We build intake and distribution cabinets and need a hand-operated three-pole switch-disconnector with a side handle, to isolate them and switch their loads.
Fuses ahead of it clear faults, and only trained staff open the cabinet.

1. Volume is 50,000 a year. Works cost, assembled, is at most €15.
2. Rating is 660 V AC, 50 Hz, to IEC 60947-3: 100 A in free air and 80 A in the closed cabinet.
3. It must break a running 40 kW motor load at 400 V.
4. Behind the fuses it must withstand a prospective fault of 8 kA.
5. Each pole opens at least 18 mm of air in total. A fitter in front of the complete switch must see that every pole is open.
6. It bolts to an earthed steel panel by four M6 screws, 160 mm apart across and 50 mm up. The room is 200 mm wide, 130 mm high and 110 mm deep, without the handle.
7. Mass is at most 1.35 kg with the handle.
8. Cables of 35 mm² with M6 lugs arrive from above and below.
9. The handle sits outside the right side wall. The wall has a 32 mm hole, centred 53.5 mm in front of the panel. Its outer face is 110 mm from the middle of the fixings. Gloved fingers need 30 mm behind the grip.
10. Up is on; a quarter turn forward and down is off. The hand force is at most 70 N at mid-grip.
11. Let go part-way, the handle must finish its travel to on or off by itself. Up to 5° either side of mid-travel is excepted.
12. The end of the grip takes 150 N in the direction of movement, against a stop or a welded contact. The handle must never show off while a pole is closed.
13. Life is 20,000 operations.

**Design reasoning**

## What the numbers ask for

The hardest load is the 150 N on the grip. With the lever's end-load point 140 mm from the shaft, it gives 150 × 0.14 = 21 Nm. A welded far pole sends all of it through the whole shaft. The handle also hangs far outside the fixings, so its bearings and the right foot carry more than the hand applies.

The open gap, the motor load and the self-finishing travel shape the rest.

## Main choices

| Question | Chosen | Alternative and why it loses |
|---|---|---|
| Break | Two gaps in series, a blade pair turning between two fixed knives | One 18 mm gap needs a braid or sliding joint at the hinge, and one arc takes the full voltage |
| Drive | Hand-driven shaft with spring indexing | A snap drive breaks at its own speed, but adds a second moving train that the €15 does not invite |
| Housing | Four mouldings stacked along the shaft | One 137.5 mm body could not take contacts that sit in closed grooves across the shaft |
| Mounting | Two bent end plates with feet | A 2.5 mm plate joining them behind adds 132.5 × 75 × 2.5 mm of steel, 195 g, and brings 1.23 kg to 1.43 kg |
| Finger room | Lever leaning out 11° | Upright on the same tube, its tip stands 18 mm from the wall; a longer tube would carry the hub further out |

## Two gaps in each pole

Each fixed contact is a 15 × 3 mm copper bar: terminal outside, knife inside. The knives start 17 mm from the axis. The blades are 12 mm wide, so when they lie across, each gap is 17 − 6 = 11 mm.

Two 12 × 2 mm blades grip the knives from both sides. They carry 100 A at 100/48 = 2.1 A/mm², and 2.8 A/mm² at their centre holes. Currents in the same direction draw the blades together, so a fault tightens the grip. A steel leaf behind each blade gives about 21 N on each contact spot.

Four steel splitter plates per pole stand round the upper tips' path, in a chute that pulls off forward. The lower gap has no chute, so it stays visible through the front window.

## Making the lever finish its travel

Two spring-loaded rollers press on a two-lobed cam. From rest to crest they lift 3.2 mm, and each spring rises from about 112 to 256 N. Past the crest they return 2 × 184 N × 3.2 mm = 1.2 J.

Dry contacts resist with 12 × 21 N × 0.3 × 20.5 mm = 1.6 Nm, and more on the knives' bevels. The cam is therefore gentle near the crest and steep where the contacts rub. At rest it still holds with 2 × 112 N × tan 32° × 16.3 mm = 2.3 Nm.

Wings on the cam meet notches in the right plate, half a degree beyond on and off. At 21 Nm the bearing pressure is about 90 MPa with both wings touching, and 230 MPa if only the shorter one does.

## Carrying a handle outside the wall

A load at the grip's end lies 165 mm from the switch's middle. The cam's two bearings are 16 mm apart, so they see about 890 N inside and 1,040 N outside. The stop notches remove 222° of the plate hole's edge, so the plate is a poor bearing. A 4 mm ring welded outside it takes the load.

The right foot carries 230 N at shaft height as well as the stop torque: (230 × 0.0535 + 21)/0.05 = 670 N on one bolt. That bends a 2.5 mm plate to about 210 MPa. At 2 mm it would be about 330 MPa, too near the 355 MPa yield.

A fluted tube joins cam and lever. Its flat lobe, the cam's unequal wings and the off-centre lever key fix the handle's phase. The rotor splines fit only in phase too.

## Steel studs beside live copper

Two M4 studs clamp the stack and bond both plates. They pass 3.1 mm from the corners beside the contacts' necks, too little air for 660 V across open seams. An unbroken glass-epoxy sleeve with a 0.9 mm wall covers each stud across all three seams.

The housing seams stay 0.1 mm open, so the studs clamp the copper and not only the mouldings.

The incoming terminals stay live at off, so a clear cover stands 2 mm before the chutes and reaches 5 mm past the terminals at either end. Above and below it is open, for the cables and the arc gas. Its four slit hooks snap over the studs' ends, outside the nuts.

## Materials and processes at 50,000 a year

Volume pays for dies and moulds. The price rules out milling the cam and plug from bar.

| Pieces | Material | Process | What it asks of the shape |
|---|---|---|---|
| Housing sections, rotors | BMC | Compression moulding; end slides for the rotor | Draft, cored ends, no undercuts along the pull |
| End plates | S355, zinc plated | Progressive die | Bend radius of one thickness |
| Bearing ring | S355 | Sawn tube, welded to the plate, reamed | Room for welds between the notches |
| Fixed contacts | Copper ETP, tinned | Blanked, bevel ground | Flat, one thickness |
| Blades | Copper ETP | Progressive die | Flats between bends |
| Contact springs | Stainless 301 | Progressive die | Large bend radii |
| Cam, plungers, rollers, plug | Sintered steel | Pressed and sintered | Levels along the pressing direction |
| Index springs | Spring steel | Coiled, ground, peened, preset | 1.3 mm clear of solid |
| Tube | S355, zinc plated | Sawn, drilled, flutes pressed | Nearly constant girth |
| Sleeves | Wound GRP | Sawn | Stock tube |
| Lever | PA6-GF30 | Injection moulding | I-section, parting on the edge bead |
| Chute cheeks, walls | Phenolic laminate | Routed | Round-ended slots, corner reliefs |
| Splitters | DC01, zinc plated | Blanked, then staked | Tabs that pass round holes |
| Label | Polyester film | Die cut | Round corners |
| Cover | Clear polycarbonate, 1.5 mm | Blanked, bent hot | Two straight bends, slit hooks that can spring |

Bought: M4 × 154 studs, nuts, washers, 2 × 8 dowel pins, M4 and M6 button screws, and the lever's steel spacer.

## Order of assembly

1. Stand the left section on its end and insert both sleeves.
2. Fit blades, leaves and two greased contacts to a rotor. Stack it, then the next section. Repeat twice.
3. Add the cam, then each plunger with its roller and spring squeezed in a fixture.
4. Fit the plates, studs and nuts with the feet on a flat table.
5. Push in the three finished chutes.
6. Crimp tube to plug and screw on the lever. Slide the handle over the cam's stub, fit its cross screw, add the label and snap the cover on.

## Check against the brief

| Need | Verdict |
|---|---|
| 1 Cost | Not costed; pieces, tools and assembly time have to be priced before release |
| 2 Rating and insulation | To be tested |
| 3 Motor load | To be tested with the cover on; breaking speed is the hand's |
| 4 Fault | To be tested |
| 5 Open gap | Met: 2 × 11 mm, about 21 mm with 2° of lag at the far pole, against 18 mm. The lower gap is visible through the clear cover; the upper one only with cover and chute off |
| 6 Room, fixing | Fixing met: open slots take 160 × 50 mm. Room met: 176.5 × 127 × 100 mm over feet and cover, within 200 × 130 × 110 mm |
| 7 Mass | 1.23 kg as drawn; to be weighed with the missing lock, for which 0.12 kg is left |
| 8 Terminals | Met: 6.6 mm holes for M6, their centres 12 mm from the housing; poles 37.5 mm apart |
| 9 Handle | Met: the handle comes off by its cross screw and goes in through the wall; tube 27 mm over its lobes in the 32 mm hole, its axis 53.5 mm from the panel; 34 mm against 30 mm behind the hand guard, more behind the grip |
| 10 Travel, force | Travel met: 91° between the stops, from up to forward; force estimated near 50 N, to be tested |
| 11 Self-finishing | Estimated dead band 2° each way, to be tested |
| 12 150 N | To be tested, also that the handle cannot show off with the far pole welded; the rotors' splined spigots and the lever's neck and socket are the critical places, and their stresses at 21 Nm have to be worked out first |
| 13 Life | To be tested |

The weak spots still open:
- Dry contacts leave little spring margin, so they are greased at assembly and must be kept so. The cam's torque has still to be worked out against dry contacts on the bevels; if it falls short, the index springs must be stronger or the cam's flanks steeper.
- The lever takes only about 95 N sideways, by estimate. The brief gives no sideways load, so the buyer must be asked for one; a higher one needs a thicker neck.
- Lug bolts need a second spanner.
- The cover guards the front only. A hand that reaches in past its open ends or sides can still touch live lugs, so it relies on trained staff. Whether that is enough is a question for the buyer; if not, the cover needs closed sides and the lugs need shrouds.

One more bars release:
- The model has no padlock eye, so someone could switch on while a fitter works. Before release, a padlock inside the cabinet must be able to hold the shaft to the right plate at off, and only there. Its place has still to be worked out: plate and wall leave about 40 mm between them, the handle must still pass the 32 mm hole, and the eye must hold 21 Nm.

design.py (build123d, millimetres) builds the pieces and their assembly, and ends with product, the parts list, where each made piece names the folder of its shop programs. Its other words: bodies: what moves as one, the first standing still; joins: how the copies of a body hold; joints: a tree, each at 0 in the pose drawn; holds_by: the pair that keeps a setting, or hand, or load; flexible: thin and springy; stops: copies that meet at the end of a range; followers: pushed along until they touch; springs: their two ends; order: each copy with the way it comes from, and how far; show: about six seconds of the product at work; stands: false if it is held, hung or bolted down; mounted: what a wall, door or bench holds; set: formed after fitting; yearly: how many are made in a year; spec: the ratings, loads, sizes and flows of such a product; tools: tool points with their payload.

FILE: design.py
"""Three-pole switch-disconnector, 100 A 660 V, with an offset side lever. Drawn switched on.

The shaft is the x axis of every piece that stands on it; the mounting panel lies toward +y.
"""
from math import cos, radians, sin, sqrt, tan

from build123d import *


# Frame
WIDTH, HEIGHT, DEPTH = 176.5, 117, 72.5
PITCH = 37.5
POLES = (-PITCH, 0, PITCH)
TRAVEL, OVERTRAVEL = 90, 0.5  # from on to off; the stops lie a little beyond, for the play of the splines
DRAFT, BORE_DRAFT = 0.6, 1
PLAY = 0.1
FIT, SNUG = 0.3, 0.15  # across, between pieces that slip together, and between those that locate each other

# Housing; lengths run from a seam, which is the middle plane of a pole
BODY_D, BODY_H, BODY_R, WALL = 38, 78, 1.5, 3
END_L = 31.25
SEAM = 0.1  # the seams stay so far open, so that the studs clamp the fixed contacts
ROOM_Z = 27
WINDOW_X, SEAT_X, LEDGE_Z = 6.3, 13.4, 6.5
BAR_R = 6
HUB_R, HUB_WEB_Z = 17, 9
LOWER_ROOM_X, END_ROOM_X = 16.5, 19.5
CATCH_Y, CATCH_H = 9, 1.5  # the ledge that holds a chute
CORING_D, CORING_L = 5, 14
STUD_Y, STUD_Z, STUD_D, STUD_L, BOSS_R = 12, 32.5, 4, 154, 5.5
STUDS = ((-STUD_Y, STUD_Z), (STUD_Y, -STUD_Z))
SPARES = tuple((-y, z) for y, z in STUDS)
SLEEVE_D, SLEEVE_WALL, SLEEVE_SHORT = 6, 0.9, 0.6  # they end short of the plates
WASHER_T, WAVE_T, NUT_T = 0.8, 0.5, 3.2

# End plates; the studs bond them, and their bolts earth them on the panel
PLATE_T, PLATE_H, PLATE_FRONT, PLATE_R = 2.5, 75, 17.5, 2.5
PANEL_Y = DEPTH - BODY_D / 2
SEAT_L = END_L - PLATE_T
PLATE_X = PITCH + SEAT_L
END_X = PITCH + END_L
FOOT_L = WIDTH / 2 - PLATE_X
SLOT_W, SLOT_L, SLOT_PITCH = 7, 12, 50  # for M6 bolts at 160 x 50
SHAFT_HOLE, STUD_HOLE = 23.2, 4.5
RING_D, RING_BORE, RING_L = 30, 22.5, 4  # the handle's outer bearing, on the right plate
LABEL_W, LABEL_H, LABEL_T, LABEL_Y = 34, 55, 0.1, 31

# Fixed contact: a pad for a cable lug on an M6 bolt
BAR_W, BAR_T, BAR_HOLE = 15, 3, 6.6
KNIFE_Z, BEVEL, BEVEL_DEPTH = 17, 10, 0.6
CORNER_W, CORNER_H = 4, 5  # the bevelled edge; the blades leave its outer end last, so that the arc starts at their tips
NECK_W, NECK_FROM, NECK_TO = 12, 30, 36

# Rotor, blades and their leaf springs
DRUM_D, DRUM_X = 26, 12.5
COLLAR_D, SPIGOT_L, SPIGOT_CORE = 24, 11.8, 7
SPLINE_D, SPLINE_ROOT, GROOVE_W = 20, 17, 4
POCKET_X, PEG_HOLE, PEG_L, PIP_L = 8, 3, 1.1, 0.35
PEG_D = PEG_HOLE - FIT
FLOAT = 0.25  # each blade is lifted so far off the web by the knives
BLADE_W, BLADE_T, BLADE_Z, BLADE_CORNER, JOGGLE = 12, 2, 24, 2, 1
SPOT_D, SPOT_H, SPOT_Z = 2.2, 0.6, 20.5  # embossed contacts, which meet the knives 14 degrees before on
BLADE_X = BAR_T / 2 + SPOT_H + JOGGLE
BLADE = dict(t=BLADE_T, flat=13, drop=JOGGLE, angle=18, radius=2, tip=BLADE_Z,
             embosses=[(-JOGGLE, z, SPOT_D, SPOT_H) for z in (-SPOT_Z, SPOT_Z)])
LEAF_W, LEAF_T, LEAF_CORNER, PIT_D, PIT_H = 11, 0.4, 0.5, 3, 0.4
LEAF = dict(t=LEAF_T, flat=3.5, drop=POCKET_X - BLADE_X - BLADE_T - LEAF_T, angle=16, radius=2, tip=14,
            embosses=[(0, 0, PIT_D, PIT_H)])
LEAF_FREE = 6  # degrees that each leg is bent further than it sits: 21 N on each contact

# Indexing: from the crest at half travel the springs drive the shaft to either stop, and keep it pressed there
CAM_R, CREST, CAM_L, CAM_ROUND = 14, 16.5, 8.85, 3
TOP_R, TOP_OFFSET, FLANK_R, FLANK_ANGLE = 17, 2.2, 10, 32  # a lobe's gentle top and its steep flanks
CAM_X = PLATE_X - 2 * PLAY
NOSE_D, NOSE_X, JOURNAL_D = 23.2, 15, RING_BORE - PLAY  # the nose's bore begins 12.5 of creepage from the leaves
CAM_END = PITCH + NOSE_X + 2 * PLAY - CAM_X
WING_REACH, WING_ANGLE = (CREST, 14.5), 20  # unequal, so that the cam goes in one way only
ROLLER_D, ROLLER_L, ROLLER_Z, AXLE_D, AXLE_L = 6, 5, 16.3, 2, 8
LIFT = CREST + ROLLER_D / 2 - ROLLER_Z
PLUNGER_W, PLUNGER_L, PLUNGER_SEAT, CUP_H, CUP_GAP = 16, 12.6, 2.5, 2.5, 8.6
CHANNEL_X, GUIDE_Z = 15.8, 15
PLUNGER_X = PITCH + (CHANNEL_X + SEAT_L) / 2
COIL_D, COIL_WIRE, COIL_TURNS, COIL_FREE = 12.4, 2.1, 4, 19.6  # 110 N at rest, 260 N on the crest
COIL_Z, COIL_SEAT = ROLLER_Z + PLUNGER_SEAT, BODY_H / 2 - WALL - PLAY

# Extension; its far end is mitred, so that the lever leans away from the cabinet
TUBE_D, TUBE_WAIST, TUBE_WALL = 26, 25, 2
TUBE_X, FLANGE_X = END_X + RING_L + 0.5, 131
TUBE_L = FLANGE_X - TUBE_X
FLUTES = (13.5, 5.5, 4)  # reach of the lobes, their radius, radius of the hollows
SOCKET_L, PLUG_L, BLEND = 16.5, 18, 2
FLAT_Y, FLAT_L, FLAT_RUN = 11.5, 13, 6  # the rear lobe is flat, so that the handle goes on one way only
CROSS_D, CROSS_X = 4, TUBE_X + 5.5
CROSS_L, CROSS_PILOT, CROSS_DEPTHS = 10, 3.3, (9.5, 12)
CROSS_SEAT, CROSS_SEAT_D = FLUTES[0] - 0.5, 9.5  # the crest is pressed flat under the washer
STUB_INSET, STUB_L = TUBE_WALL + FIT / 2, 23.5
LEAD_L, LEAD_IN, LEAD_LAND, MOUTH = 1.5, 1, 0.15, 0.5  # lead-ins of stub and tube
DIMPLE_D, DIMPLE_X, DIMPLE_Y = 5, 11, 5.8  # behind, the tube is dimpled into a hole of the plug
SPLAY = 11
MITRE = Plane.YZ.rotated((0, SPLAY, 0))
FLANGE_D, FLANGE_T = 30, 2
KEY_W, KEY_H, KEY_R, KEY_L, KEY_SLOT = 11, 20, 1.5, 7.4, 22.3
KEY_Z = -1.5  # off the screw's axis, so that the lever is fixed one way only
SCREW_D, SCREW_L, THREAD_L, PILOT_D, PILOT_L = 6, 16, 13, 5, 16

# Lever; stations are (distance from the shaft, half width)
LEVER_HUB_R, HUB_X, GRIP_X = 18, 5.2, 10.2
ROOT, WAIST, TIP = (0, 9.5), (74, 7.5), (143, 12)
LEVER_DRAFT, LEVER_RIM, LEVER_WEB, TIP_WEB, LEVER_STEP = 4, 3.5, 4.5, 2, 120
RECESSES = ((26, 64.5), (86.5, TIP[0]))
BEAD_W, BEAD_H = 3, 1.2
GUARD = (16, 20, 3.4)
CORE_HOLES, CORE_HOLE_D = (44, 110), 4
CORING_X, CORING_W, RIB, KEY_WALL = 2.5, 8.5, 2.5, 4
SPACER_D, SPACER_L = 9, 2 * HUB_X - KEY_L  # it takes the lever screw's preload

# Arc chute; all three sit level
CHUTE_W, BOARD_T = 25.5, 1.5
CHUTE_Y, CHUTE_LOW, CHUTE_TOP = -43, 1.5, 33.5
CHUTE_PEAK = (-21.5, 34.5)
CHUTE_WALL_Y, TENON_H, TENON_Z = -40.5, 5, (8.5, 26.5)
MORTISE_W, MORTISE_L, RELIEF_D = 2, 5.8, 1.6  # round ends and reliefs for the router
FINGER_H, BARB, BARB_L, SLIT_W, SLIT_Y = 2.5, 1.4, 6, 2.4, -14
BARB_BACK = 55  # degrees: a pull of about 20 N frees a chute
SPLITTER_T, SPLITTER_FROM, SPLITTER_TO, SPLITTER_ANGLES = 1, 18.5, 39.5, (23, 33, 43, 53)
NOTCH_W, NOTCH_R, NOTCH_ROUND = 12, 26, 1.5
TAB_W, TAB_HOLE, TAB_RADII, TAB_HEAD_D, TAB_HEAD_H = 1.6, 2, (29, 37), 2.8, 0.4
CHUTE_IN = CHUTE_W / 2 - BOARD_T

# Clear cover; its hooks snap over the ends of the tie studs, outside the nuts
COVER_H, COVER_T, COVER_R, COVER_LIP = HEIGHT + 10, 1.5, 2, 8
COVER_X, COVER_Y = END_X + WASHER_T + WAVE_T + NUT_T + PLAY, CHUTE_Y - 2  # its inner faces
HOOK_W, HOOK_END, HOOK_SLIT_W, HOOK_SLIT_L = 14, 4, 3.5, 10  # the slit is narrower than a stud


def across(x):
    """The plane square to the shaft at x; its own axes are y and z."""
    return Plane.YZ.offset(x)


def polar(r, angle):
    return Vector(r, 0).rotate(Axis.Z, angle)


def clover(reach, lobe, hollow, inset=0, turn=0):
    """Four round lobes with round hollows between them."""
    side = (reach - lobe) * sin(radians(45))
    out = side + sqrt((lobe + hollow) ** 2 - side**2)
    centre = Vector(reach - lobe, 0)
    p = centre + (polar(out, 45) - centre).normalized() * (lobe - inset)
    points = [Vector(p.X, -p.Y), Vector(reach - inset, 0), p, polar(out - hollow - inset, 45), Vector(p.Y, p.X)]
    with BuildSketch() as outline:
        with BuildLine():
            for quarter in range(4):
                turned = [q.rotate(Axis.Z, turn + 90 * quarter) for q in points]
                ThreePointArc(*turned[:3])
                ThreePointArc(*turned[2:])
        make_face()
    return outline.sketch


def wings(grow, angle, turn):
    """Two opposite sectors."""
    with BuildSketch() as sectors:
        for reach, way in zip(WING_REACH, (turn, turn + 180)):
            with BuildLine():
                arc = CenterArc((0, 0), reach + grow, way - angle / 2, angle)
                Polyline(arc @ 1, (0, 0), arc @ 0)
            make_face()
    return sectors.sketch


def hat_strip(width, corner, t, flat, drop, angle, radius, tip, embosses):
    """A strip along z; its middle lies on x = 0 to t. Both ends are joggled, and the embosses (x, z, top, height) raised, toward -x."""
    foot = flat + drop / tan(radians(angle))
    half = [(t / 2, flat), (t / 2 - drop, foot), (t / 2 - drop, tip)]
    with BuildPart() as strip:
        with BuildLine(Plane.XZ) as middle:
            FilletPolyline(*[(x, -z) for x, z in half[::-1]], *half, radius=radius + t / 2)
        with BuildSketch(Plane.XY.offset(-tip)):
            with Locations((t / 2 - drop, 0)):
                Rectangle(t, width)
        sweep(path=middle.wire())
        ends = strip.edges().filter_by(Axis.X).group_by(Axis.Z)
        fillet(ends[0] + ends[-1], corner)
        for x, z, top, high in embosses:
            for face, mode in ((x, Mode.ADD), (x + t, Mode.SUBTRACT)):
                with Locations((face - high / 2, 0, z)):
                    Cone(top / 2, top / 2 + high, high, rotation=(0, 90, 0), mode=mode)
    return strip.part


def contact_outline():
    """The flat of a fixed contact: x across it, y outward from the shaft."""
    edge, neck = BAR_W / 2, NECK_W / 2
    side = [(edge, NECK_FROM), (neck, NECK_FROM + 1), (neck, NECK_TO - 1), (edge, NECK_TO), (edge, HEIGHT / 2)]
    return [(edge, KNIFE_Z), *side, *[(-x, y) for x, y in side[::-1]],
            (-edge, KNIFE_Z + CORNER_H), (CORNER_W - edge, KNIFE_Z)]


def half_pole(length, core_x, bore=COLLAR_D, lower_x=LOWER_ROOM_X):
    """The housing from a seam toward +x: half of each window, chute seat, hub and contact groove."""
    grow = 2 * length * tan(radians(DRAFT))
    inner, nose_y = BODY_D / 2 - WALL, -STUD_Y - BAR_R
    with BuildPart() as half:
        with BuildSketch(across(length)):
            RectangleRounded(BODY_D + grow, BODY_H + grow, BODY_R)
        extrude(amount=SEAM / 2 - length, taper=DRAFT)
        with BuildSketch(Plane.YZ):  # window, through front and back
            Rectangle(2 * BODY_D, 2 * ROOM_Z)
        extrude(amount=WINDOW_X, taper=DRAFT, mode=Mode.SUBTRACT)
        with BuildSketch(Plane.YZ) as seat:  # chute seat and upper room
            Polygon((-BODY_D, LEDGE_Z), (0, LEDGE_Z), (0, HUB_WEB_Z), (inner, HUB_WEB_Z),
                    (inner, ROOM_Z + CATCH_H), (CATCH_Y, ROOM_Z + CATCH_H), (CATCH_Y, ROOM_Z),
                    (nose_y, ROOM_Z), (nose_y, BODY_H), (-BODY_D, BODY_H), align=None)
            fillet(seat.vertices().sort_by_distance((nose_y, ROOM_Z))[0], BAR_R)
            Circle(HUB_R, mode=Mode.SUBTRACT)
        extrude(amount=SEAT_X, taper=DRAFT, mode=Mode.SUBTRACT)
        with BuildSketch(Plane.YZ):  # lower room
            with Locations((0, -HUB_WEB_Z)):
                Rectangle(2 * inner, ROOM_Z - HUB_WEB_Z, align=(Align.CENTER, Align.MAX))
            Circle(HUB_R, mode=Mode.SUBTRACT)
        extrude(amount=lower_x, taper=DRAFT, mode=Mode.SUBTRACT)
        with BuildSketch(across(DRUM_X + 2 * PLAY)):  # the drum's bearing
            Circle((DRUM_D + FIT) / 2)
        extrude(amount=-SEAT_X, taper=-BORE_DRAFT, mode=Mode.SUBTRACT)
        with BuildSketch(Plane.YZ):  # contact grooves
            with PolarLocations(0, 2):
                Polygon(*contact_outline(), align=None)
            offset(amount=SNUG / 2, kind=Kind.INTERSECTION)
        extrude(amount=BAR_T / 2, mode=Mode.SUBTRACT)
        with BuildSketch(Plane.YZ):
            with Locations(*SPARES):
                Circle(CORING_D / 2)
        extrude(amount=CORING_L, taper=BORE_DRAFT, mode=Mode.SUBTRACT)
        with BuildSketch(across(core_x)):  # through bores, narrowest where their core pins meet
            Circle((bore + FIT) / 2)
            with Locations(*STUDS):
                Circle(SLEEVE_D / 2 + PLAY)
        extrude(amount=length, both=True, taper=-BORE_DRAFT, mode=Mode.SUBTRACT)
    return half.part


def make_middle_section():
    with BuildPart() as section:
        add(half_pole(PITCH / 2, PITCH / 2))
        mirror(about=across(PITCH / 2))
    return section.part


def end_section(half, guides):
    """Half a pole, a hollow end, and a rim round the end plate."""
    with BuildPart() as section:
        add(half)
        with BuildSketch(across(SEAT_L)):
            grow = 2 * SEAT_L * tan(radians(DRAFT))
            RectangleRounded(BODY_D + grow, BODY_H + grow, BODY_R)
            with Locations((-PLATE_FRONT - 3 * PLAY, 0)):
                Rectangle(2 * BODY_D, PLATE_H + 6 * PLAY, align=(Align.MIN, Align.CENTER), mode=Mode.SUBTRACT)
        extrude(amount=PLATE_T)
        with BuildSketch(across(SEAT_L)):
            RectangleRounded(BODY_D - 2 * WALL, BODY_H - 2 * WALL, BODY_R)
            with PolarLocations(0, 2):
                with Locations((BOSS_R - STUD_Y, STUD_Z - BOSS_R)):
                    RectangleRounded(4 * BOSS_R, 4 * BOSS_R, BOSS_R, align=(Align.MAX, Align.MIN), mode=Mode.SUBTRACT)
            if guides:  # a block for each plunger's channel, ribbed to the walls
                with PolarLocations(GUIDE_Z, 2, 90):
                    Rectangle(BODY_H / 2, PLUNGER_W + 2 * WALL, align=(Align.MIN, Align.CENTER), mode=Mode.SUBTRACT)
                    Rectangle(WALL, BODY_D, align=(Align.MIN, Align.CENTER), mode=Mode.SUBTRACT)
        extrude(amount=END_ROOM_X - SEAT_L, taper=DRAFT, mode=Mode.SUBTRACT)
    return section.part


def make_right_section():
    top = ROLLER_Z + LIFT + PLUNGER_SEAT + CUP_H + 1
    with BuildPart() as section:
        add(end_section(half_pole(SEAT_L, NOSE_X, SPLINE_D, SEAT_X), guides=True))
        with BuildSketch(across(NOSE_X)):  # the handle's inner bearing
            Circle((NOSE_D + SNUG) / 2)
        extrude(amount=END_ROOM_X - NOSE_X + PLAY, taper=-DRAFT, mode=Mode.SUBTRACT)
        with BuildSketch(across(SEAT_L)):  # channels for the plungers and their springs
            with PolarLocations(GUIDE_Z - FIT, 2, 90):
                for end, width in ((top, PLUNGER_W), (BODY_H / 2 - WALL, COIL_D + FIT)):
                    Rectangle(end - GUIDE_Z + FIT, width + FIT + SNUG, align=(Align.MIN, Align.CENTER))
        extrude(amount=CHANNEL_X - SEAT_L, taper=DRAFT, mode=Mode.SUBTRACT)
    return section.part


def make_left_section():
    return end_section(half_pole(SEAT_L, END_ROOM_X), guides=False).mirror(Plane.YZ)


def shaft_hole(stops):
    with BuildSketch() as hole:
        Circle(SHAFT_HOLE / 2)
        if stops:  # the ends of these notches stop the cam's wings
            add(wings(FIT, TRAVEL + 2 * OVERTRAVEL + WING_ANGLE, 90))
    return hole.sketch


def end_plate(stops):
    """The web lies on x = 0 to PLATE_T, and the foot points to +x."""
    with BuildPart() as plate:
        with BuildSketch() as angle:
            Polygon((0, -PLATE_FRONT), (PLATE_T, -PLATE_FRONT), (PLATE_T, PANEL_Y - PLATE_T), (FOOT_L, PANEL_Y - PLATE_T),
                    (FOOT_L, PANEL_Y), (0, PANEL_Y), align=None)
            fillet(angle.vertices().sort_by_distance((PLATE_T, PANEL_Y - PLATE_T))[0], PLATE_R)
            fillet(angle.vertices().sort_by_distance((0, PANEL_Y))[0], PLATE_R + PLATE_T)
        extrude(amount=PLATE_H / 2, both=True)
        with BuildSketch(Plane.XZ.offset(-PANEL_Y)):
            with Locations((FOOT_L, SLOT_PITCH / 2), (FOOT_L, -SLOT_PITCH / 2)):
                SlotOverall(2 * SLOT_L, SLOT_W)
        extrude(amount=PLATE_T, mode=Mode.SUBTRACT)
        with BuildSketch(Plane.YZ):
            add(shaft_hole(stops))
            with Locations(*STUDS, *SPARES):
                Circle(STUD_HOLE / 2)
        extrude(amount=PLATE_T, mode=Mode.SUBTRACT)
    return plate.part


def make_right_plate():
    return end_plate(stops=True)


def make_left_plate():
    return end_plate(stops=False)


def make_label():
    with BuildPart() as label:
        with BuildSketch():
            RectangleRounded(LABEL_H, LABEL_W, 1)
        extrude(amount=LABEL_T)
    return label.part


def make_sleeve():
    with BuildPart() as sleeve:
        with BuildSketch(Plane.YZ):
            Circle(SLEEVE_D / 2)
            Circle(SLEEVE_D / 2 - SLEEVE_WALL, mode=Mode.SUBTRACT)
        extrude(amount=PLATE_X - SLEEVE_SHORT, both=True)
    return sleeve.part


def contact_blank():
    with BuildPart() as blank:
        with BuildSketch() as flat:
            Polygon(*contact_outline(), align=None)
            fillet(flat.vertices().group_by(Axis.Y)[-1], BAR_T / 2)
            with Locations((0, (HEIGHT - BAR_W) / 2)):
                Circle(BAR_HOLE / 2, mode=Mode.SUBTRACT)
        extrude(amount=BAR_T / 2, both=True)
    return blank.part


def make_fixed_contact():
    """Lies flat. The corner that the blades meet first is bevelled on both faces."""
    run = BEVEL_DEPTH / tan(radians(BEVEL))
    corner = Plane((-BAR_W / 2, KNIFE_Z + CORNER_H), x_dir=(CORNER_H, CORNER_W), z_dir=(CORNER_W, -CORNER_H))
    with BuildPart() as contact:
        add(contact_blank())
        with BuildSketch(corner):
            Polygon((0, BAR_T / 2 - BEVEL_DEPTH), (run, BAR_T / 2), (0, BAR_T / 2), align=None)
            mirror(about=Plane.XZ)
        extrude(amount=BAR_W, both=True, mode=Mode.SUBTRACT)
    return contact.part


def spline(grow=0):
    """Six straight grooves and two wide teeth: the poles and the cam go together only in phase."""
    with BuildSketch() as outline:
        Circle(SPLINE_D / 2 + grow)
        with PolarLocations(0, 2):
            with PolarLocations(SPLINE_ROOT / 2 + grow, 3, 0, 135):
                RectangleRounded(GROOVE_W, GROOVE_W - 2 * grow, 0.5, align=(Align.MIN, Align.CENTER), mode=Mode.SUBTRACT)
    return outline.sketch


def make_rotor():
    """One pole's drum: a splined spigot toward +x, its socket toward -x, and a pocket for each blade."""
    web = BLADE_X - FLOAT
    collar = PITCH - 2 * DRUM_X - FIT - PLAY
    with BuildPart() as rotor:
        Cylinder(DRUM_D / 2, 2 * DRUM_X, rotation=(0, 90, 0))
        with BuildSketch(across(DRUM_X)):
            add(spline())
            Circle(SPIGOT_CORE / 2, mode=Mode.SUBTRACT)
        extrude(amount=SPIGOT_L, taper=DRAFT)
        with BuildSketch(across(-DRUM_X)):
            Circle(COLLAR_D / 2)
        extrude(amount=-collar, taper=DRAFT)
        with BuildSketch(across(-DRUM_X - collar)):
            add(spline(SNUG / 2))
        extrude(amount=collar, taper=DRAFT, mode=Mode.SUBTRACT)
        with BuildSketch():
            with GridLocations(POCKET_X + web, 0, 2, 1):
                Rectangle(POCKET_X - web, BLADE_W + SNUG)
        extrude(amount=DRUM_D / 2, both=True, taper=-DRAFT, mode=Mode.SUBTRACT)
        Cylinder(PEG_D / 2, 2 * (web + PEG_L), rotation=(0, 90, 0))
        with GridLocations(2 * POCKET_X, 0, 2, 1):  # pips that catch the leaves by their pits
            Cylinder(PEG_D / 2, 2 * PIP_L, rotation=(0, 90, 0))
    return rotor.part


def make_blade():
    with BuildPart() as blade:
        add(hat_strip(BLADE_W, BLADE_CORNER, **BLADE))
        with Locations(Plane.YZ):
            Hole(PEG_HOLE / 2)
    return blade.part


def make_contact_spring():
    return hat_strip(LEAF_W, LEAF_CORNER, **LEAF)


def cam_outline():
    """Two lobes on a hub. The steep flanks work while the contacts rub, and the rollers rest on them at both stops."""
    top = Vector(CREST - sqrt(TOP_R**2 - TOP_OFFSET**2), TOP_OFFSET)
    flank = polar(ROLLER_Z, TRAVEL / 2) - polar(FLANK_R + ROLLER_D / 2, TRAVEL / 2 + FLANK_ANGLE)
    with BuildSketch() as lobe:
        Circle(2 * CREST)
        for centre, radius in ((top, TOP_R), (flank, FLANK_R)):
            for way in (-1, 1):
                with Locations((centre.X, way * centre.Y)):
                    Circle(radius, mode=Mode.INTERSECT)
        fillet(lobe.vertices().filter_by_position(Axis.X, CAM_R / 2, 2 * CREST), CAM_ROUND)
    with BuildSketch() as outline:
        Circle(CAM_R)
        with PolarLocations(ROLLER_Z, 4):
            Circle(ROLLER_D / 2 + 2 * FIT, mode=Mode.SUBTRACT)
        with PolarLocations(0, 2, 90 - TRAVEL / 2):
            add(lobe.sketch)
    return outline.sketch


def socket_outline(inset):
    """The flutes by which the tube sits on the stub."""
    with BuildSketch() as outline:
        add(clover(*FLUTES, inset))
        split(bisect_by=Plane.YZ.offset(FLAT_Y - inset), keep=Keep.BOTTOM)
    return outline.sketch


def stub_outline(inset=0):
    """Its lobes end flush with the journal."""
    with BuildSketch() as outline:
        add(socket_outline(STUB_INSET + inset))
        Circle(JOURNAL_D / 2 - inset, mode=Mode.INTERSECT)
    return outline.sketch


def cam_compact():
    """From the face behind the right plate: lobes and socket toward -x; stop wings, journal and fluted stub toward +x."""
    socket = PITCH + DRUM_X + SPIGOT_L + 2 * FIT - CAM_X
    lobes, stub, land, tip = cam_outline(), stub_outline(), stub_outline(LEAD_LAND), stub_outline(LEAD_IN)
    with BuildPart() as cam:
        with BuildSketch(Plane.YZ):
            add(lobes)
        extrude(amount=CAM_END)
        with BuildSketch(Plane.YZ):
            add(wings(PLAY, WING_ANGLE, 90 - TRAVEL / 2))
            add(lobes, mode=Mode.INTERSECT)
        extrude(amount=PLATE_T)
        with BuildSketch(Plane.YZ):
            Circle(JOURNAL_D / 2)
        extrude(amount=TUBE_X - CAM_X)
        with BuildSketch(Plane.YZ):
            add(stub)
        extrude(amount=STUB_L - LEAD_L)
        loft([across(STUB_L - LEAD_L) * land, across(STUB_L) * tip])
        with BuildSketch(across(socket)):
            add(spline(SNUG / 2))
        extrude(amount=-SPIGOT_L, mode=Mode.SUBTRACT)
    return cam.part


def make_drive_cam():
    with BuildPart() as cam:
        add(cam_compact())
        with BuildSketch(across(-CAM_L)):  # the nose is turned
            Circle(2 * CREST)
            Circle(NOSE_D / 2, mode=Mode.SUBTRACT)
        extrude(amount=CAM_END, mode=Mode.SUBTRACT)
        with Locations(Plane.XZ.offset(JOURNAL_D / 2) * Pos(CROSS_X - CAM_X)):  # tapped M4
            CounterBoreHole(CROSS_PILOT / 2, CROSS_D / 2, *CROSS_DEPTHS)
    return cam.part


def plunger_outline():
    with BuildSketch() as outline:
        RectangleRounded(PLUNGER_L, PLUNGER_W, 0.5)
    return outline.sketch


def roller_slot():
    with BuildSketch() as slot:
        RectangleRounded(ROLLER_L + FIT, ROLLER_D + 2 * FIT, 0.3)
    return slot.sketch


def cup_outline():
    """The spring's seat, open on both broad sides."""
    with BuildSketch() as cup:
        Circle((COIL_D + FIT) / 2)
        Rectangle(2 * PLUNGER_L, CUP_GAP)
    return cup.sketch


def make_plunger():
    """A slider with a slot for the roller, a blind groove for its axle below, and the spring's cup above; the origin is on the axle."""
    with BuildPart() as plunger:
        with BuildSketch(Plane.XY.offset(-AXLE_D / 2)):
            add(plunger_outline())
            add(roller_slot(), mode=Mode.SUBTRACT)
        extrude(amount=AXLE_D / 2 + PLUNGER_SEAT + CUP_H)
        with BuildSketch(Plane.XY.offset(PLUNGER_SEAT)):
            add(cup_outline())
        extrude(amount=CUP_H, mode=Mode.SUBTRACT)
        with BuildSketch(Plane.YZ):
            with Locations((0, AXLE_D / 2)):
                SlotOverall(2 * AXLE_D, AXLE_D + PLAY, rotation=90, align=(Align.MAX, Align.CENTER))
        extrude(amount=(AXLE_L + FIT) / 2, both=True, mode=Mode.SUBTRACT)
    return plunger.part


def make_roller():
    with BuildPart() as roller:
        Cylinder(ROLLER_D / 2, ROLLER_L, rotation=(0, 90, 0))
        with Locations(Plane.YZ):
            Hole((AXLE_D + PLAY) / 2)
    return roller.part


def make_axle():
    """ISO 8734"""
    with BuildPart() as axle:
        Cylinder(AXLE_D / 2, AXLE_L, rotation=(0, 90, 0))
        chamfer(axle.edges().filter_by(GeomType.CIRCLE), 0.2)
    return axle.part


def make_index_spring():
    with BuildPart() as spring:
        with BuildSketch():
            Circle(COIL_D / 2)
            Circle(COIL_D / 2 - COIL_WIRE, mode=Mode.SUBTRACT)
        extrude(amount=COIL_SEAT - COIL_Z)
    return spring.part


def fluted_bar(inset):
    """The tube's outside or inside: fluted at both ends, the flutes 45 degrees apart, and round between."""
    start, end = SOCKET_L, TUBE_L - PLUG_L
    waist = Face(Wire([CenterArc((0, 0), TUBE_WAIST / 2 - inset, 45 * (n - 0.5), 45).edge() for n in range(8)]))
    socket, crimp = clover(*FLUTES, inset), clover(*FLUTES, inset, 45)
    sections = ((start, socket), (start + BLEND, socket), ((start + end) / 2, waist), (end - BLEND, crimp), (end, crimp))
    with BuildPart() as bar:
        loft([across(x) * section for x, section in sections])
        ends = bar.faces().filter_by(Plane.YZ).sort_by(Axis.X)
        extrude(ends[0], amount=SOCKET_L)
        extrude(ends[-1], amount=2 * PLUG_L)
        with BuildSketch():
            flat = FLAT_Y - inset
            Polygon((0, flat), (FLAT_L, flat), (FLAT_L + FLAT_RUN, flat + TUBE_WALL + 1), (0, flat + TUBE_WALL + 1), align=None)
        extrude(amount=TUBE_D, both=True, mode=Mode.SUBTRACT)
    return bar.part


def make_tube():
    mouth = [across(0) * socket_outline(TUBE_WALL - MOUTH), across(MOUTH) * socket_outline(TUBE_WALL)]
    with BuildPart() as tube:
        add(fluted_bar(0))
        add(fluted_bar(TUBE_WALL), mode=Mode.SUBTRACT)
        loft(mouth, mode=Mode.SUBTRACT)
        split(bisect_by=MITRE.offset(TUBE_L * cos(radians(SPLAY))), keep=Keep.BOTTOM)
        with Locations(Plane.XZ.offset(FLUTES[0]) * Pos(CROSS_X - TUBE_X)):
            CounterBoreHole(STUD_HOLE / 2, CROSS_SEAT_D / 2, FLUTES[0] - CROSS_SEAT, FLUTES[0])
        with BuildSketch(Plane.XZ.offset(-DIMPLE_Y - PLAY)):
            with Locations((TUBE_L - DIMPLE_X, 0)):
                Circle((DIMPLE_D - PLAY) / 2)
        extrude(amount=-1.5 * TUBE_WALL)
        with BuildSketch(Plane.XZ.offset(-DIMPLE_Y - TUBE_WALL)):
            with Locations((TUBE_L - DIMPLE_X, 0)):
                Circle((DIMPLE_D - 1) / 2)
        extrude(amount=-TUBE_D, mode=Mode.SUBTRACT)
    return tube.part


def shank_outline():
    """It slips into the round tube, whose flutes are then pressed home."""
    with BuildSketch() as shank:
        add(clover(*FLUTES, TUBE_WALL, 45))
        Circle((TUBE_D - FIT) / 2 - TUBE_WALL, mode=Mode.INTERSECT)
    return shank.sketch


def key_outline():
    with BuildSketch() as key:
        with Locations((0, KEY_Z - (FLANGE_T + KEY_L / 2) * sin(radians(SPLAY)))):
            RectangleRounded(KEY_W, KEY_H, KEY_R)
    return key.sketch


def plug_compact():
    """From the tube's mitre: the flange and the lever's flat key toward +x, the fluted shank toward -x."""
    with BuildPart() as plug:
        with BuildSketch(Plane.YZ):
            Circle(FLANGE_D / 2)
        extrude(amount=PLUG_L, both=True)
        split(bisect_by=MITRE, keep=Keep.TOP)
        with BuildSketch(Plane.YZ):
            add(shank_outline())
        extrude(amount=PLUG_L, both=True)
        split(bisect_by=MITRE.offset(FLANGE_T), keep=Keep.BOTTOM)
        with BuildSketch(across(PLUG_L)):
            add(key_outline())
        extrude(until=Until.PREVIOUS)
        split(bisect_by=MITRE.offset(FLANGE_T + KEY_L), keep=Keep.BOTTOM)
    return plug.part


def make_plug():
    with BuildPart() as plug:
        add(plug_compact())
        with Locations(MITRE.offset(FLANGE_T + KEY_L)):  # tapped M6
            CounterBoreHole(PILOT_D / 2, SCREW_D / 2, THREAD_L, PILOT_L)
        with BuildSketch(Plane.XZ.offset(-DIMPLE_Y)):
            with Locations((-DIMPLE_X, 0)):
                Circle(DIMPLE_D / 2)
        extrude(amount=-TUBE_D, mode=Mode.SUBTRACT)
    return plug.part


def stadium(low, high, inset=0):
    """A tapered, round-ended length of the lever between two heights."""
    def radius(z):
        a, b = (ROOT, WAIST) if z < WAIST[0] else (WAIST, TIP)
        return a[1] + (b[1] - a[1]) * (z - a[0]) / (b[0] - a[0]) - inset

    r0, r1 = radius(low), radius(high)
    slant = (r1 - r0) / (high - low)
    a, b = [Vector(r * sqrt(1 - slant**2), z - r * slant) for r, z in ((r0, low), (r1, high))]
    with BuildSketch() as shape:
        with BuildLine():
            Line(a, b)
            ThreePointArc(b, (0, high + r1), (-b.X, b.Y))
            Line((-b.X, b.Y), (-a.X, a.Y))
            ThreePointArc((-a.X, a.Y), (0, low - r0), a)
        make_face()
    return shape.sketch


def lever_coring():
    """The socket's walls run on into the arm's edges: three pockets on each side of them, one between, and one under the guard."""
    with BuildSketch() as coring:
        Circle(LEVER_HUB_R - 2)
        Rectangle(KEY_W + 2 * KEY_WALL, 2 * LEVER_HUB_R, mode=Mode.SUBTRACT)
        with GridLocations(0, KEY_W + 1, 1, 2):
            Rectangle(2 * LEVER_HUB_R, RIB, mode=Mode.SUBTRACT)
        fillet(coring.vertices(), 0.8)
        with Locations((0, LEVER_HUB_R - 1.5)):
            RectangleRounded(KEY_W, 4.5, 1.5)
        with Locations((0, WAIST[0] + 1)):
            RectangleRounded(CORING_W, CORING_W, 1.5)
    return coring.sketch


def make_lever():
    """Points to +z; x = 0 is its middle plane and parting."""
    top = TIP[0] + TIP[1] + BEAD_H
    with BuildSketch() as outline:
        Circle(LEVER_HUB_R)
        add([stadium(ROOT[0], WAIST[0]), stadium(WAIST[0], TIP[0])])
        fillet([v for v in outline.vertices() if 0 < v.Y < TIP[0] / 1.5], 3)
    lower, upper = [stadium(*ends, LEVER_RIM) for ends in RECESSES]
    with BuildPart() as lever:
        with BuildSketch(Plane.YZ):
            add(outline.sketch)
        extrude(amount=2 * GRIP_X, both=True, taper=LEVER_DRAFT)
        with BuildSketch(Plane.XZ):  # the flanks spread toward the grip
            with BuildLine():
                Polyline((GRIP_X, top), (0, top), (0, -top), (HUB_X, -top), (HUB_X, LEVER_HUB_R))
                TangentArc((HUB_X, LEVER_HUB_R), (GRIP_X, top), tangent=(0, 1))
            make_face()
            mirror(about=Plane.YZ)
        extrude(amount=top, both=True, mode=Mode.INTERSECT)
        fillet([e for e in lever.edges() if abs(e.center().X) > HUB_X - PLAY and e.bounding_box().size.Z > PLAY], 0.8)
        with BuildSketch(Plane.YZ):  # bead round the edge
            offset(outline.sketch, BEAD_H)
        extrude(amount=BEAD_W / 2, both=True, taper=LEVER_DRAFT)
        with BuildPart(Plane.XY.offset(WAIST[0])) as guard:
            Box(*GUARD)
            fillet(guard.edges().filter_by(Axis.Z), 3)
            fillet(guard.edges().filter_by(Plane.XY), GUARD[2] / 2 - PLAY)
        for way in (-1, 1):
            with BuildSketch(across(way * LEVER_WEB / 2)):
                add([lower, upper])
            extrude(amount=way * GRIP_X, taper=-2, mode=Mode.SUBTRACT)
            with BuildSketch(across(way * LEVER_WEB / 2)):  # the grip's end is sunk deeper
                add(upper)
                Rectangle(2 * TIP[1], 2 * LEVER_STEP, mode=Mode.SUBTRACT)
            extrude(amount=way * (TIP_WEB - LEVER_WEB) / 2, taper=2, mode=Mode.SUBTRACT)
        with BuildSketch(across(-HUB_X)):  # socket for the plug's key
            with Locations((0, KEY_Z)):
                RectangleRounded(KEY_W + FIT, KEY_SLOT, KEY_R)
        extrude(amount=KEY_L, taper=DRAFT, mode=Mode.SUBTRACT)
        with BuildSketch(across(-CORING_X)):  # hub and guard are cored from outside
            add(lever_coring())
        extrude(amount=2 * GRIP_X, taper=-1, mode=Mode.SUBTRACT)
        with Locations(Plane.YZ):
            Hole(SPACER_D / 2 + PLAY)
            with Locations(*[(0, z) for z in CORE_HOLES]):
                Hole(CORE_HOLE_D / 2)
    return lever.part


def cheek_outline():
    """Its lower edge lies on the ledge and the hub; a springy finger runs under the top bar and catches behind it."""
    front, ledge, under = -BODY_D / 2 - 2 * FIT, LEDGE_Z + FIT, ROOM_Z - FIT
    finger, back = under - FINGER_H, CATCH_Y + BARB / tan(radians(BARB_BACK))
    barb = [(CATCH_Y + BARB_L, under - BARB / 2), (back + 1, under + BARB), (back, under + BARB), (CATCH_Y, under)]
    with BuildSketch() as outline:
        Polygon((CHUTE_Y, CHUTE_LOW), (front, CHUTE_LOW), (front, ledge), (0, ledge), (0, finger), (CATCH_Y + BARB_L, finger),
                *barb, (-STUD_Y - BAR_R / 2, under), CHUTE_PEAK, (CHUTE_Y, CHUTE_TOP), align=None)
        Circle(HUB_R + FIT, mode=Mode.SUBTRACT)
        with Locations((0, finger - SLIT_W / 2)):
            SlotOverall(-2 * SLIT_Y, SLIT_W, mode=Mode.SUBTRACT)
        with Locations(*[(CHUTE_WALL_Y, z) for z in TENON_Z]):
            SlotOverall(MORTISE_L, MORTISE_W, rotation=90, mode=Mode.SUBTRACT)
        with Locations(*[polar(r, 180 - a) for r in TAB_RADII for a in SPLITTER_ANGLES]):
            Circle(TAB_HOLE / 2, mode=Mode.SUBTRACT)
    return outline.sketch


def make_chute_cheek():
    """Lies flat."""
    with BuildPart() as cheek:
        with BuildSketch():
            add(cheek_outline())
        extrude(amount=BOARD_T)
    return cheek.part


def make_chute_wall():
    """Lies flat."""
    with BuildPart() as wall:
        with BuildSketch():
            with Locations((0, CHUTE_LOW)):
                Rectangle(2 * CHUTE_IN, CHUTE_TOP - CHUTE_LOW, align=(Align.CENTER, Align.MIN))
            with Locations(*[(0, z) for z in TENON_Z]):
                Rectangle(CHUTE_W, TENON_H)
                with GridLocations(2 * CHUTE_IN, TENON_H + RELIEF_D, 2, 2):
                    Circle(RELIEF_D / 2, mode=Mode.SUBTRACT)
        extrude(amount=BOARD_T)
    return wall.part


def splitter_blank(tab_out):
    """Lies flat, y outward from the shaft; its legs flank the blades, and the root of its notch just clears their tips."""
    with BuildPart() as plate:
        with BuildSketch():
            with Locations((0, SPLITTER_FROM)):
                Rectangle(2 * CHUTE_IN, SPLITTER_TO - SPLITTER_FROM, align=(Align.CENTER, Align.MIN))
                RectangleRounded(NOTCH_W, 2 * (NOTCH_R - SPLITTER_FROM), NOTCH_ROUND, mode=Mode.SUBTRACT)
            with Locations(*[(0, r) for r in TAB_RADII]):
                Rectangle(CHUTE_W + 2 * tab_out, TAB_W)
        extrude(amount=SPLITTER_T / 2, both=True)
    return plate.part


def make_splitter():
    """As staked: each tab ends in a flat head."""
    with BuildPart() as plate:
        add(splitter_blank(0))
        with Locations(*[(way * (CHUTE_W + TAB_HEAD_H) / 2, r) for r in TAB_RADII for way in (-1, 1)]):
            Cylinder(TAB_HEAD_D / 2, TAB_HEAD_H, rotation=(0, 90, 0))
    return plate.part


def make_cover():
    """A bent sheet before the poles and terminals, open above and below for cables and arc gas."""
    out, front, back = COVER_X + COVER_T, COVER_Y - COVER_T, BODY_D / 2
    with BuildPart() as cover:
        with BuildSketch() as bend:
            Polygon((-out, back), (-out, front), (out, front), (out, back),
                    (COVER_X, back), (COVER_X, COVER_Y), (-COVER_X, COVER_Y), (-COVER_X, back), align=None)
            fillet(bend.vertices().group_by(Axis.Y)[1], COVER_R)
            fillet(bend.vertices().group_by(Axis.Y)[0], COVER_R + COVER_T)
        extrude(amount=COVER_H / 2, both=True)
        with BuildSketch(Plane.YZ):  # of the sides only a lip and the hooks remain
            with Locations((COVER_Y + COVER_LIP, 0)):
                Rectangle(DEPTH, 2 * HEIGHT, align=(Align.MIN, Align.CENTER))
            with Locations(*[(y + HOOK_END, z) for y, z in STUDS]):
                Rectangle(DEPTH, HOOK_W, align=(Align.MAX, Align.CENTER), mode=Mode.SUBTRACT)
            with Locations(*STUDS):
                Circle(STUD_D / 2 + PLAY)
                Rectangle(2 * HOOK_SLIT_L, HOOK_SLIT_W)
        extrude(amount=WIDTH / 2, both=True, mode=Mode.SUBTRACT)
    return cover.part


def button_screw(d, length, head_d, head_h, key):
    """ISO 7380"""
    with BuildPart() as screw:
        with BuildSketch(Plane.XZ):
            with BuildLine():
                Polyline((d / 2, head_h), (0, head_h), (0, -length), (d / 2, -length), (d / 2, 0), (head_d / 2, 0))
                RadiusArc((d / 2, head_h), (head_d / 2, 0), head_d / 2)
            make_face()
        revolve(axis=Axis.Z)
        with BuildSketch(Plane.XY.offset(head_h)):
            RegularPolygon(key / 2, 6, major_radius=False)
        extrude(amount=-0.6 * head_h, mode=Mode.SUBTRACT)
    return screw.part


def ring(bore, outside, t):
    with BuildPart() as washer:
        Cylinder(outside / 2, t, align=(Align.CENTER, Align.CENTER, Align.MIN))
        Hole(bore / 2)
    return washer.part


def make_bearing_ring():
    return ring(RING_BORE, RING_D, RING_L)


def make_nut():
    """ISO 4032 M4"""
    with BuildPart() as nut:
        with BuildSketch():
            RegularPolygon(3.5, 6, major_radius=False)
            Circle(STUD_D / 2, mode=Mode.SUBTRACT)
        extrude(amount=NUT_T)
    return nut.part


def make_stud():
    with BuildPart() as stud:
        Cylinder(STUD_D / 2, STUD_L, align=(Align.CENTER, Align.CENTER, Align.MAX))
        chamfer(stud.edges().filter_by(GeomType.CIRCLE), 0.4)
    return stud.part


SHAFT_Z = COVER_H / 2  # the cover reaches lowest


def at(x=0, y=0, z=0):
    """A place measured from the middle of the shaft."""
    return Pos(x, y, SHAFT_Z + z)

if __name__ == "__main__":
    middle, sleeve, contact, rotor = make_middle_section(), make_sleeve(), make_fixed_contact(), make_rotor()
    blade, leaf, plunger, coil = make_blade(), make_contact_spring(), make_plunger(), make_index_spring()
    roller, axle = make_roller(), make_axle()
    cheek, wall, splitter = make_chute_cheek(), make_chute_wall(), make_splitter()
    stud, nut, washer, wave = make_stud(), make_nut(), ring(4.3, 9, WASHER_T), ring(4.3, 9, WAVE_T)
    upright, to_right, both = Plane.YZ.location, Rot(0, 90, 0), (0, 180)
    stud_ends = [at(way * END_X, y, z) * Rot(0, way * 90, 0) for way in (-1, 1) for y, z in STUDS]
    hub = at(FLANGE_X) * Rot(0, SPLAY, 0) * Pos(FLANGE_T + HUB_X)
    seat, cross = hub * Pos(HUB_X) * to_right, at(CROSS_X, -CROSS_SEAT) * Rot(90, 0, 0)
    followers = [at(PLUNGER_X) * Rot(a, 0, 0) * Pos(Z=ROLLER_Z) for a in both]
    assembly = Compound(children=[
        at(-PITCH) * make_left_section(),  # Left section-1
        *[at(x) * middle for x in POLES[:2]],  # Middle section
        at(PITCH) * make_right_section(),  # Right section-1
        at(-PLATE_X) * Rot(0, 180, 0) * make_left_plate(),  # Left plate-1
        at(PLATE_X) * make_right_plate(),  # Right plate-1
        at(END_X) * to_right * make_bearing_ring(),  # Bearing ring-1
        at(-END_X, LABEL_Y) * Rot(0, -90, 0) * make_label(),  # Label-1
        *[at(0, y, z) * sleeve for y, z in STUDS],  # Sleeve
        *[at(STUD_L / 2, y, z) * to_right * stud for y, z in STUDS],  # Tie stud
        *[end * washer for end in stud_ends],  # Washer
        *[end * Pos(Z=WASHER_T) * wave for end in stud_ends],  # Spring washer
        *[end * Pos(Z=WASHER_T + WAVE_T) * nut for end in stud_ends],  # Nut
        *[at(x) * Rot(a, 0, 0) * upright * contact for x in POLES for a in both],  # Fixed contact
        *[at(x) * rotor for x in POLES],  # Rotor
        *[at(x) * Rot(0, 0, a) * Pos(BLADE_X) * blade for x in POLES for a in both],  # Blade
        *[at(x) * Rot(0, 0, a) * Pos(POCKET_X - LEAF_T) * leaf for x in POLES for a in both],  # Contact spring
        at(CAM_X) * make_drive_cam(),  # Drive cam-1
        *[place * plunger for place in followers],  # Plunger
        *[place * axle for place in followers],  # Axle
        *[place * roller for place in followers],  # Roller
        *[place * Pos(Z=PLUNGER_SEAT) * coil for place in followers],  # Index spring
        at(TUBE_X) * make_tube(),  # Tube-1
        cross * wave,  # Spring washer-5
        cross * Pos(Z=WAVE_T) * button_screw(CROSS_D, CROSS_L, 7.6, 2.2, 2.5),  # Cross screw-1
        at(FLANGE_X) * make_plug(),  # Plug-1
        hub * make_lever(),  # Lever-1
        seat * Pos(Z=-SPACER_L) * ring(6.4, SPACER_D, SPACER_L),  # Spacer-1
        seat * ring(6.4, 18, 1.6),  # Lever washer-1
        seat * Pos(Z=1.6) * ring(6.4, 12, WAVE_T),  # Lever spring washer-1
        seat * Pos(Z=1.6 + WAVE_T) * button_screw(SCREW_D, SCREW_L, 10.5, 3.3, 4),  # Lever screw-1
        *[at(x + side) * upright * cheek for x in POLES for side in (-CHUTE_W / 2, CHUTE_IN)],  # Chute cheek
        *[at(x, CHUTE_WALL_Y + BOARD_T / 2) * Rot(90, 0, 0) * wall for x in POLES],  # Chute wall
        *[at(x) * Rot(180 - a, 0, 0) * splitter for x in POLES for a in SPLITTER_ANGLES],  # Splitter
        at() * make_cover(),  # Cover-1
    ])


def copies(name, count, first=1):
    return [f"{name}-{n}" for n in range(first, first + count)]


def put(names, way, travel):
    return {"put": names, "from": way, "travel": travel}


LEFT, RIGHT, FRONT, UP, DOWN = [-1, 0, 0], [1, 0, 0], [0, -1, 0], [0, 0, 1], [0, 0, -1]
SECTIONS = ["Left section-1", "Middle section-1", "Middle section-2", "Right section-1"]
ON_PLUG = ["Lever-1", "Spacer-1", "Lever washer-1", "Lever spring washer-1", "Lever screw-1"]
FAN = len(SPLITTER_ANGLES)
ENDS = [-OVERTRAVEL, TRAVEL + OVERTRAVEL]
SIDES = ((1, "upper", 1), (2, "lower", -1))


def pole_steps(n):
    """Blades, leaves and contacts go on the rotor; it goes into the stack, and the next section shuts it in."""
    a, b = 2 * n + 1, 2 * n + 2
    shift = PEG_L + SPOT_H + JOGGLE - FLOAT + PLAY / 2
    return [{"group": f"pole {n + 1}", "steps": [
                {"put": [f"Rotor-{n + 1}"]},
                {"put": [f"Blade-{a}"], "path": [[shift, 0, 0], [0, 0, 45]]},
                {"put": [f"Blade-{b}"], "path": [[-shift, 0, 0], [0, 0, 45]]},
                put(copies("Contact spring", 2, a), UP, 40),
                put([f"Fixed contact-{a}"], UP, 20), put([f"Fixed contact-{b}"], DOWN, 20)]},
            put([f"@pole {n + 1}"], RIGHT, 160), put([SECTIONS[n + 1]], RIGHT, 160)]


def plunger_steps(n, side, way):
    """Roller and spring go into the plunger; squeezed in a fixture, the three are pushed into their channel."""
    return [{"group": f"{side} plunger", "steps": [
                {"put": [f"Plunger-{n}"]},
                {"group": f"{side} roller", "steps": [{"put": [f"Axle-{n}"]}, put([f"Roller-{n}"], RIGHT, 10)]},
                put([f"@{side} roller"], [0, 0, -way], 10), put([f"Index spring-{n}"], [0, 0, way], 10)]},
            put([f"@{side} plunger"], RIGHT, 40)]


def chute_steps(n):
    return [{"group": f"chute {n + 1}", "steps": [
                {"put": [f"Chute cheek-{2 * n + 1}"]},
                put([f"Chute wall-{n + 1}", *copies("Splitter", FAN, FAN * n + 1)], RIGHT, 10),
                put([f"Chute cheek-{2 * n + 2}"], RIGHT, 10)]},
            put([f"@chute {n + 1}"], FRONT, 40)]


product = {
    "name": "Three-pole switch-disconnector 100 A with offset side lever",
    "yearly": 50000,
    "pieces": {
        "Left section": {"folder": "left_section", "material": "BMC", "finish": "#d6d5d2 plastic"},
        "Middle section": {"folder": "middle_section", "material": "BMC", "finish": "#d6d5d2 plastic"},
        "Right section": {"folder": "right_section", "material": "BMC", "finish": "#d6d5d2 plastic"},
        "Left plate": {"folder": "left_plate", "material": "structural steel S355", "finish": "zinc steel"},
        "Right plate": {"folder": "right_plate", "material": "structural steel S355", "finish": "zinc steel"},
        "Bearing ring": {"folder": "bearing_ring", "material": "structural steel S355", "finish": "zinc steel"},
        "Label": {"folder": "label", "material": "polyester film", "finish": "white plastic"},
        "Cover": {"folder": "cover", "material": "clear polycarbonate", "finish": "#dfe9ee plastic"},
        "Sleeve": {"folder": "sleeve", "material": "filament-wound GRP", "finish": "#c9b86a plastic"},
        "Fixed contact": {"folder": "fixed_contact", "material": "copper ETP", "finish": "tin"},
        "Rotor": {"folder": "rotor", "material": "BMC", "finish": "#e2e0d2 plastic"},
        "Blade": {"folder": "blade", "material": "copper ETP", "finish": "copper"},
        "Contact spring": {"folder": "contact_spring", "material": "stainless spring steel 301", "finish": "stainless steel",
                           "flexible": True},
        "Drive cam": {"folder": "drive_cam", "material": "sintered steel", "finish": "steel"},
        "Plunger": {"folder": "plunger", "material": "sintered steel", "finish": "steel"},
        "Roller": {"folder": "roller", "material": "sintered steel", "finish": "steel"},
        "Index spring": {"folder": "index_spring", "material": "spring steel", "finish": "blackened steel"},
        "Tube": {"folder": "tube", "material": "structural steel S355", "finish": "zinc steel", "set": True},
        "Plug": {"folder": "plug", "material": "sintered steel", "finish": "zinc steel"},
        "Lever": {"folder": "lever", "material": "PA6-GF30", "finish": "black plastic"},
        "Chute cheek": {"folder": "chute_cheek", "material": "phenolic laminate", "finish": "#8f5340 plastic"},
        "Chute wall": {"folder": "chute_wall", "material": "phenolic laminate", "finish": "#97583c plastic"},
        "Splitter": {"folder": "splitter", "material": "steel DC01", "finish": "zinc steel", "set": True},
        "Tie stud": {"bought": f"ROD M4x{STUD_L}", "finish": "zinc steel"},
        "Washer": {"bought": "ISO7089 M4", "finish": "zinc steel"},
        "Spring washer": {"bought": "DIN137 M4", "finish": "zinc steel"},
        "Nut": {"bought": "ISO4032 M4", "finish": "zinc steel"},
        "Cross screw": {"bought": f"ISO7380 M{CROSS_D}x{CROSS_L}", "finish": "yellow zinc steel"},
        "Axle": {"bought": f"hardened dowel pin ISO 8734 {AXLE_D}x{AXLE_L}", "finish": "steel"},
        "Spacer": {"bought": f"steel spacer sleeve 6.4x{SPACER_D}x{SPACER_L:.0f}", "finish": "zinc steel"},
        "Lever washer": {"bought": "large washer ISO 7093 for M6", "finish": "zinc steel"},
        "Lever spring washer": {"bought": "DIN137 M6", "finish": "zinc steel"},
        "Lever screw": {"bought": f"ISO7380 M{SCREW_D}x{SCREW_L}", "finish": "zinc steel"},
    },
    "bodies": {
        "frame": SECTIONS,
        "rotor": [*copies("Rotor", 3), *copies("Blade", 6), *copies("Contact spring", 6), "Drive cam-1", "Tube-1",
                  "Spring washer-5", "Cross screw-1", "Plug-1", *ON_PLUG],
        **{f"{side} plunger": [f"Plunger-{n}", f"Axle-{n}"] for n, side, way in SIDES},
        **{f"{side} roller": [f"Roller-{n}"] for n, side, way in SIDES},
    },
    "joins": [
        ["Label-1", "Left plate-1", "glue"],
        *[["Cover-1", stud, "snap"] for stud in copies("Tie stud", 2)],
        ["Bearing ring-1", "Right plate-1", "weld"],  # two TIG stitches between the stop notches, on a centring mandrel
        ["Tube-1", "Plug-1", "crimp"],
        *[[f"Contact spring-{n + 1}", f"Rotor-{n // 2 + 1}", "snap"] for n in range(6)],
        *[[f"Splitter-{n + 1}", f"Chute cheek-{n // FAN * 2 + side}", "stake"] for n in range(3 * FAN) for side in (1, 2)],
        *[[f"Chute cheek-{n + 1}", SECTIONS[(n + 1) // 2], "snap"] for n in range(6)],
    ],
    "joints": [
        {"name": "switch", "type": "hinge", "on": "frame", "moves": "rotor", "at": [0, 0, SHAFT_Z], "axis": RIGHT,
         "range": ENDS, "holds_by": ["Roller-1", "Drive cam-1"]},  # both rollers hold it alike
        *[{"name": f"{side} plunger", "type": "slide", "on": "frame", "moves": f"{side} plunger",
           "at": [PLUNGER_X, 0, SHAFT_Z + way * ROLLER_Z], "axis": [0, 0, way], "range": [-PLAY, LIFT]} for n, side, way in SIDES],
        *[{"name": f"{side} roller", "type": "hinge", "on": f"{side} plunger", "moves": f"{side} roller",
           "at": [PLUNGER_X, 0, SHAFT_Z + way * ROLLER_Z], "axis": RIGHT} for n, side, way in SIDES],
    ],
    # The index springs press the wings on the plate at both stops, which earths the handle's steel
    "stops": [{"joint": "switch", "at": end, "between": ["Drive cam-1", "Right plate-1"]} for end in ENDS],
    "followers": [{"joint": f"{side} plunger", "between": [f"Roller-{n}", "Drive cam-1"], "toward": -1} for n, side, way in SIDES],
    "springs": [{"copy": f"Index spring-{n}", "from": [f"{side} plunger", [PLUNGER_X, 0, SHAFT_Z + way * COIL_Z]],
                 "to": ["frame", [PLUNGER_X, 0, SHAFT_Z + way * COIL_SEAT]]} for n, side, way in SIDES],
    "order": [
        {"put": SECTIONS[:1]}, put(copies("Sleeve", 2), RIGHT, 40),
        *pole_steps(0), *pole_steps(1), *pole_steps(2),
        put(["Drive cam-1"], RIGHT, 20), *plunger_steps(*SIDES[0]), *plunger_steps(*SIDES[1]),
        {"group": "bracket", "steps": [{"put": ["Right plate-1"]}, put(["Bearing ring-1"], RIGHT, 10)]},
        put(["@bracket"], RIGHT, 30), put(["Left plate-1"], LEFT, 10), put(copies("Tie stud", 2), LEFT, 160),
        *[put(copies(name, 2, first), way, 15)
          for name in ("Washer", "Spring washer", "Nut") for first, way in ((1, LEFT), (3, RIGHT))],
        *chute_steps(0), *chute_steps(1), *chute_steps(2),
        {"group": "handle", "steps": [
            {"put": ["Plug-1"]}, put(["Tube-1"], LEFT, 25),
            *[put([name], list(MITRE.z_dir), 25) for name in ON_PLUG]]},
        put(["@handle"], RIGHT, 30), put(["Spring washer-5"], FRONT, 15), put(["Cross screw-1"], FRONT, 15),
        put(["Label-1"], LEFT, 30),
        put(["Cover-1"], FRONT, 60),
    ],
    "show": [{"move": {"switch": angle}, "seconds": seconds}
             for angle, seconds in ((TRAVEL, 1.5), (TRAVEL, 1), (0, 1.5), (TRAVEL, 1), (0, 1))],
    "stands": False,
    "mounted": ["Left plate-1", "Right plate-1"],
    "spec": {
        "volts": 660, "amps": 100, "hz": 50, "ka": 8, "watts_lost": 9, "ip": 0, "grams": 1230,
        "mates": [*[[copy, "lug M6"] for copy in copies("Fixed contact", 6)],
                  ["Left plate-1", "M6 slots 50 apart"], ["Right plate-1", "M6 slots 50 apart"]],
        "swap": {"pull": FRONT, "grip": "Middle section-1", "live": False, "tools": True},
        "loads": [{"joint": "switch", "newtons": 150}],
    },
}
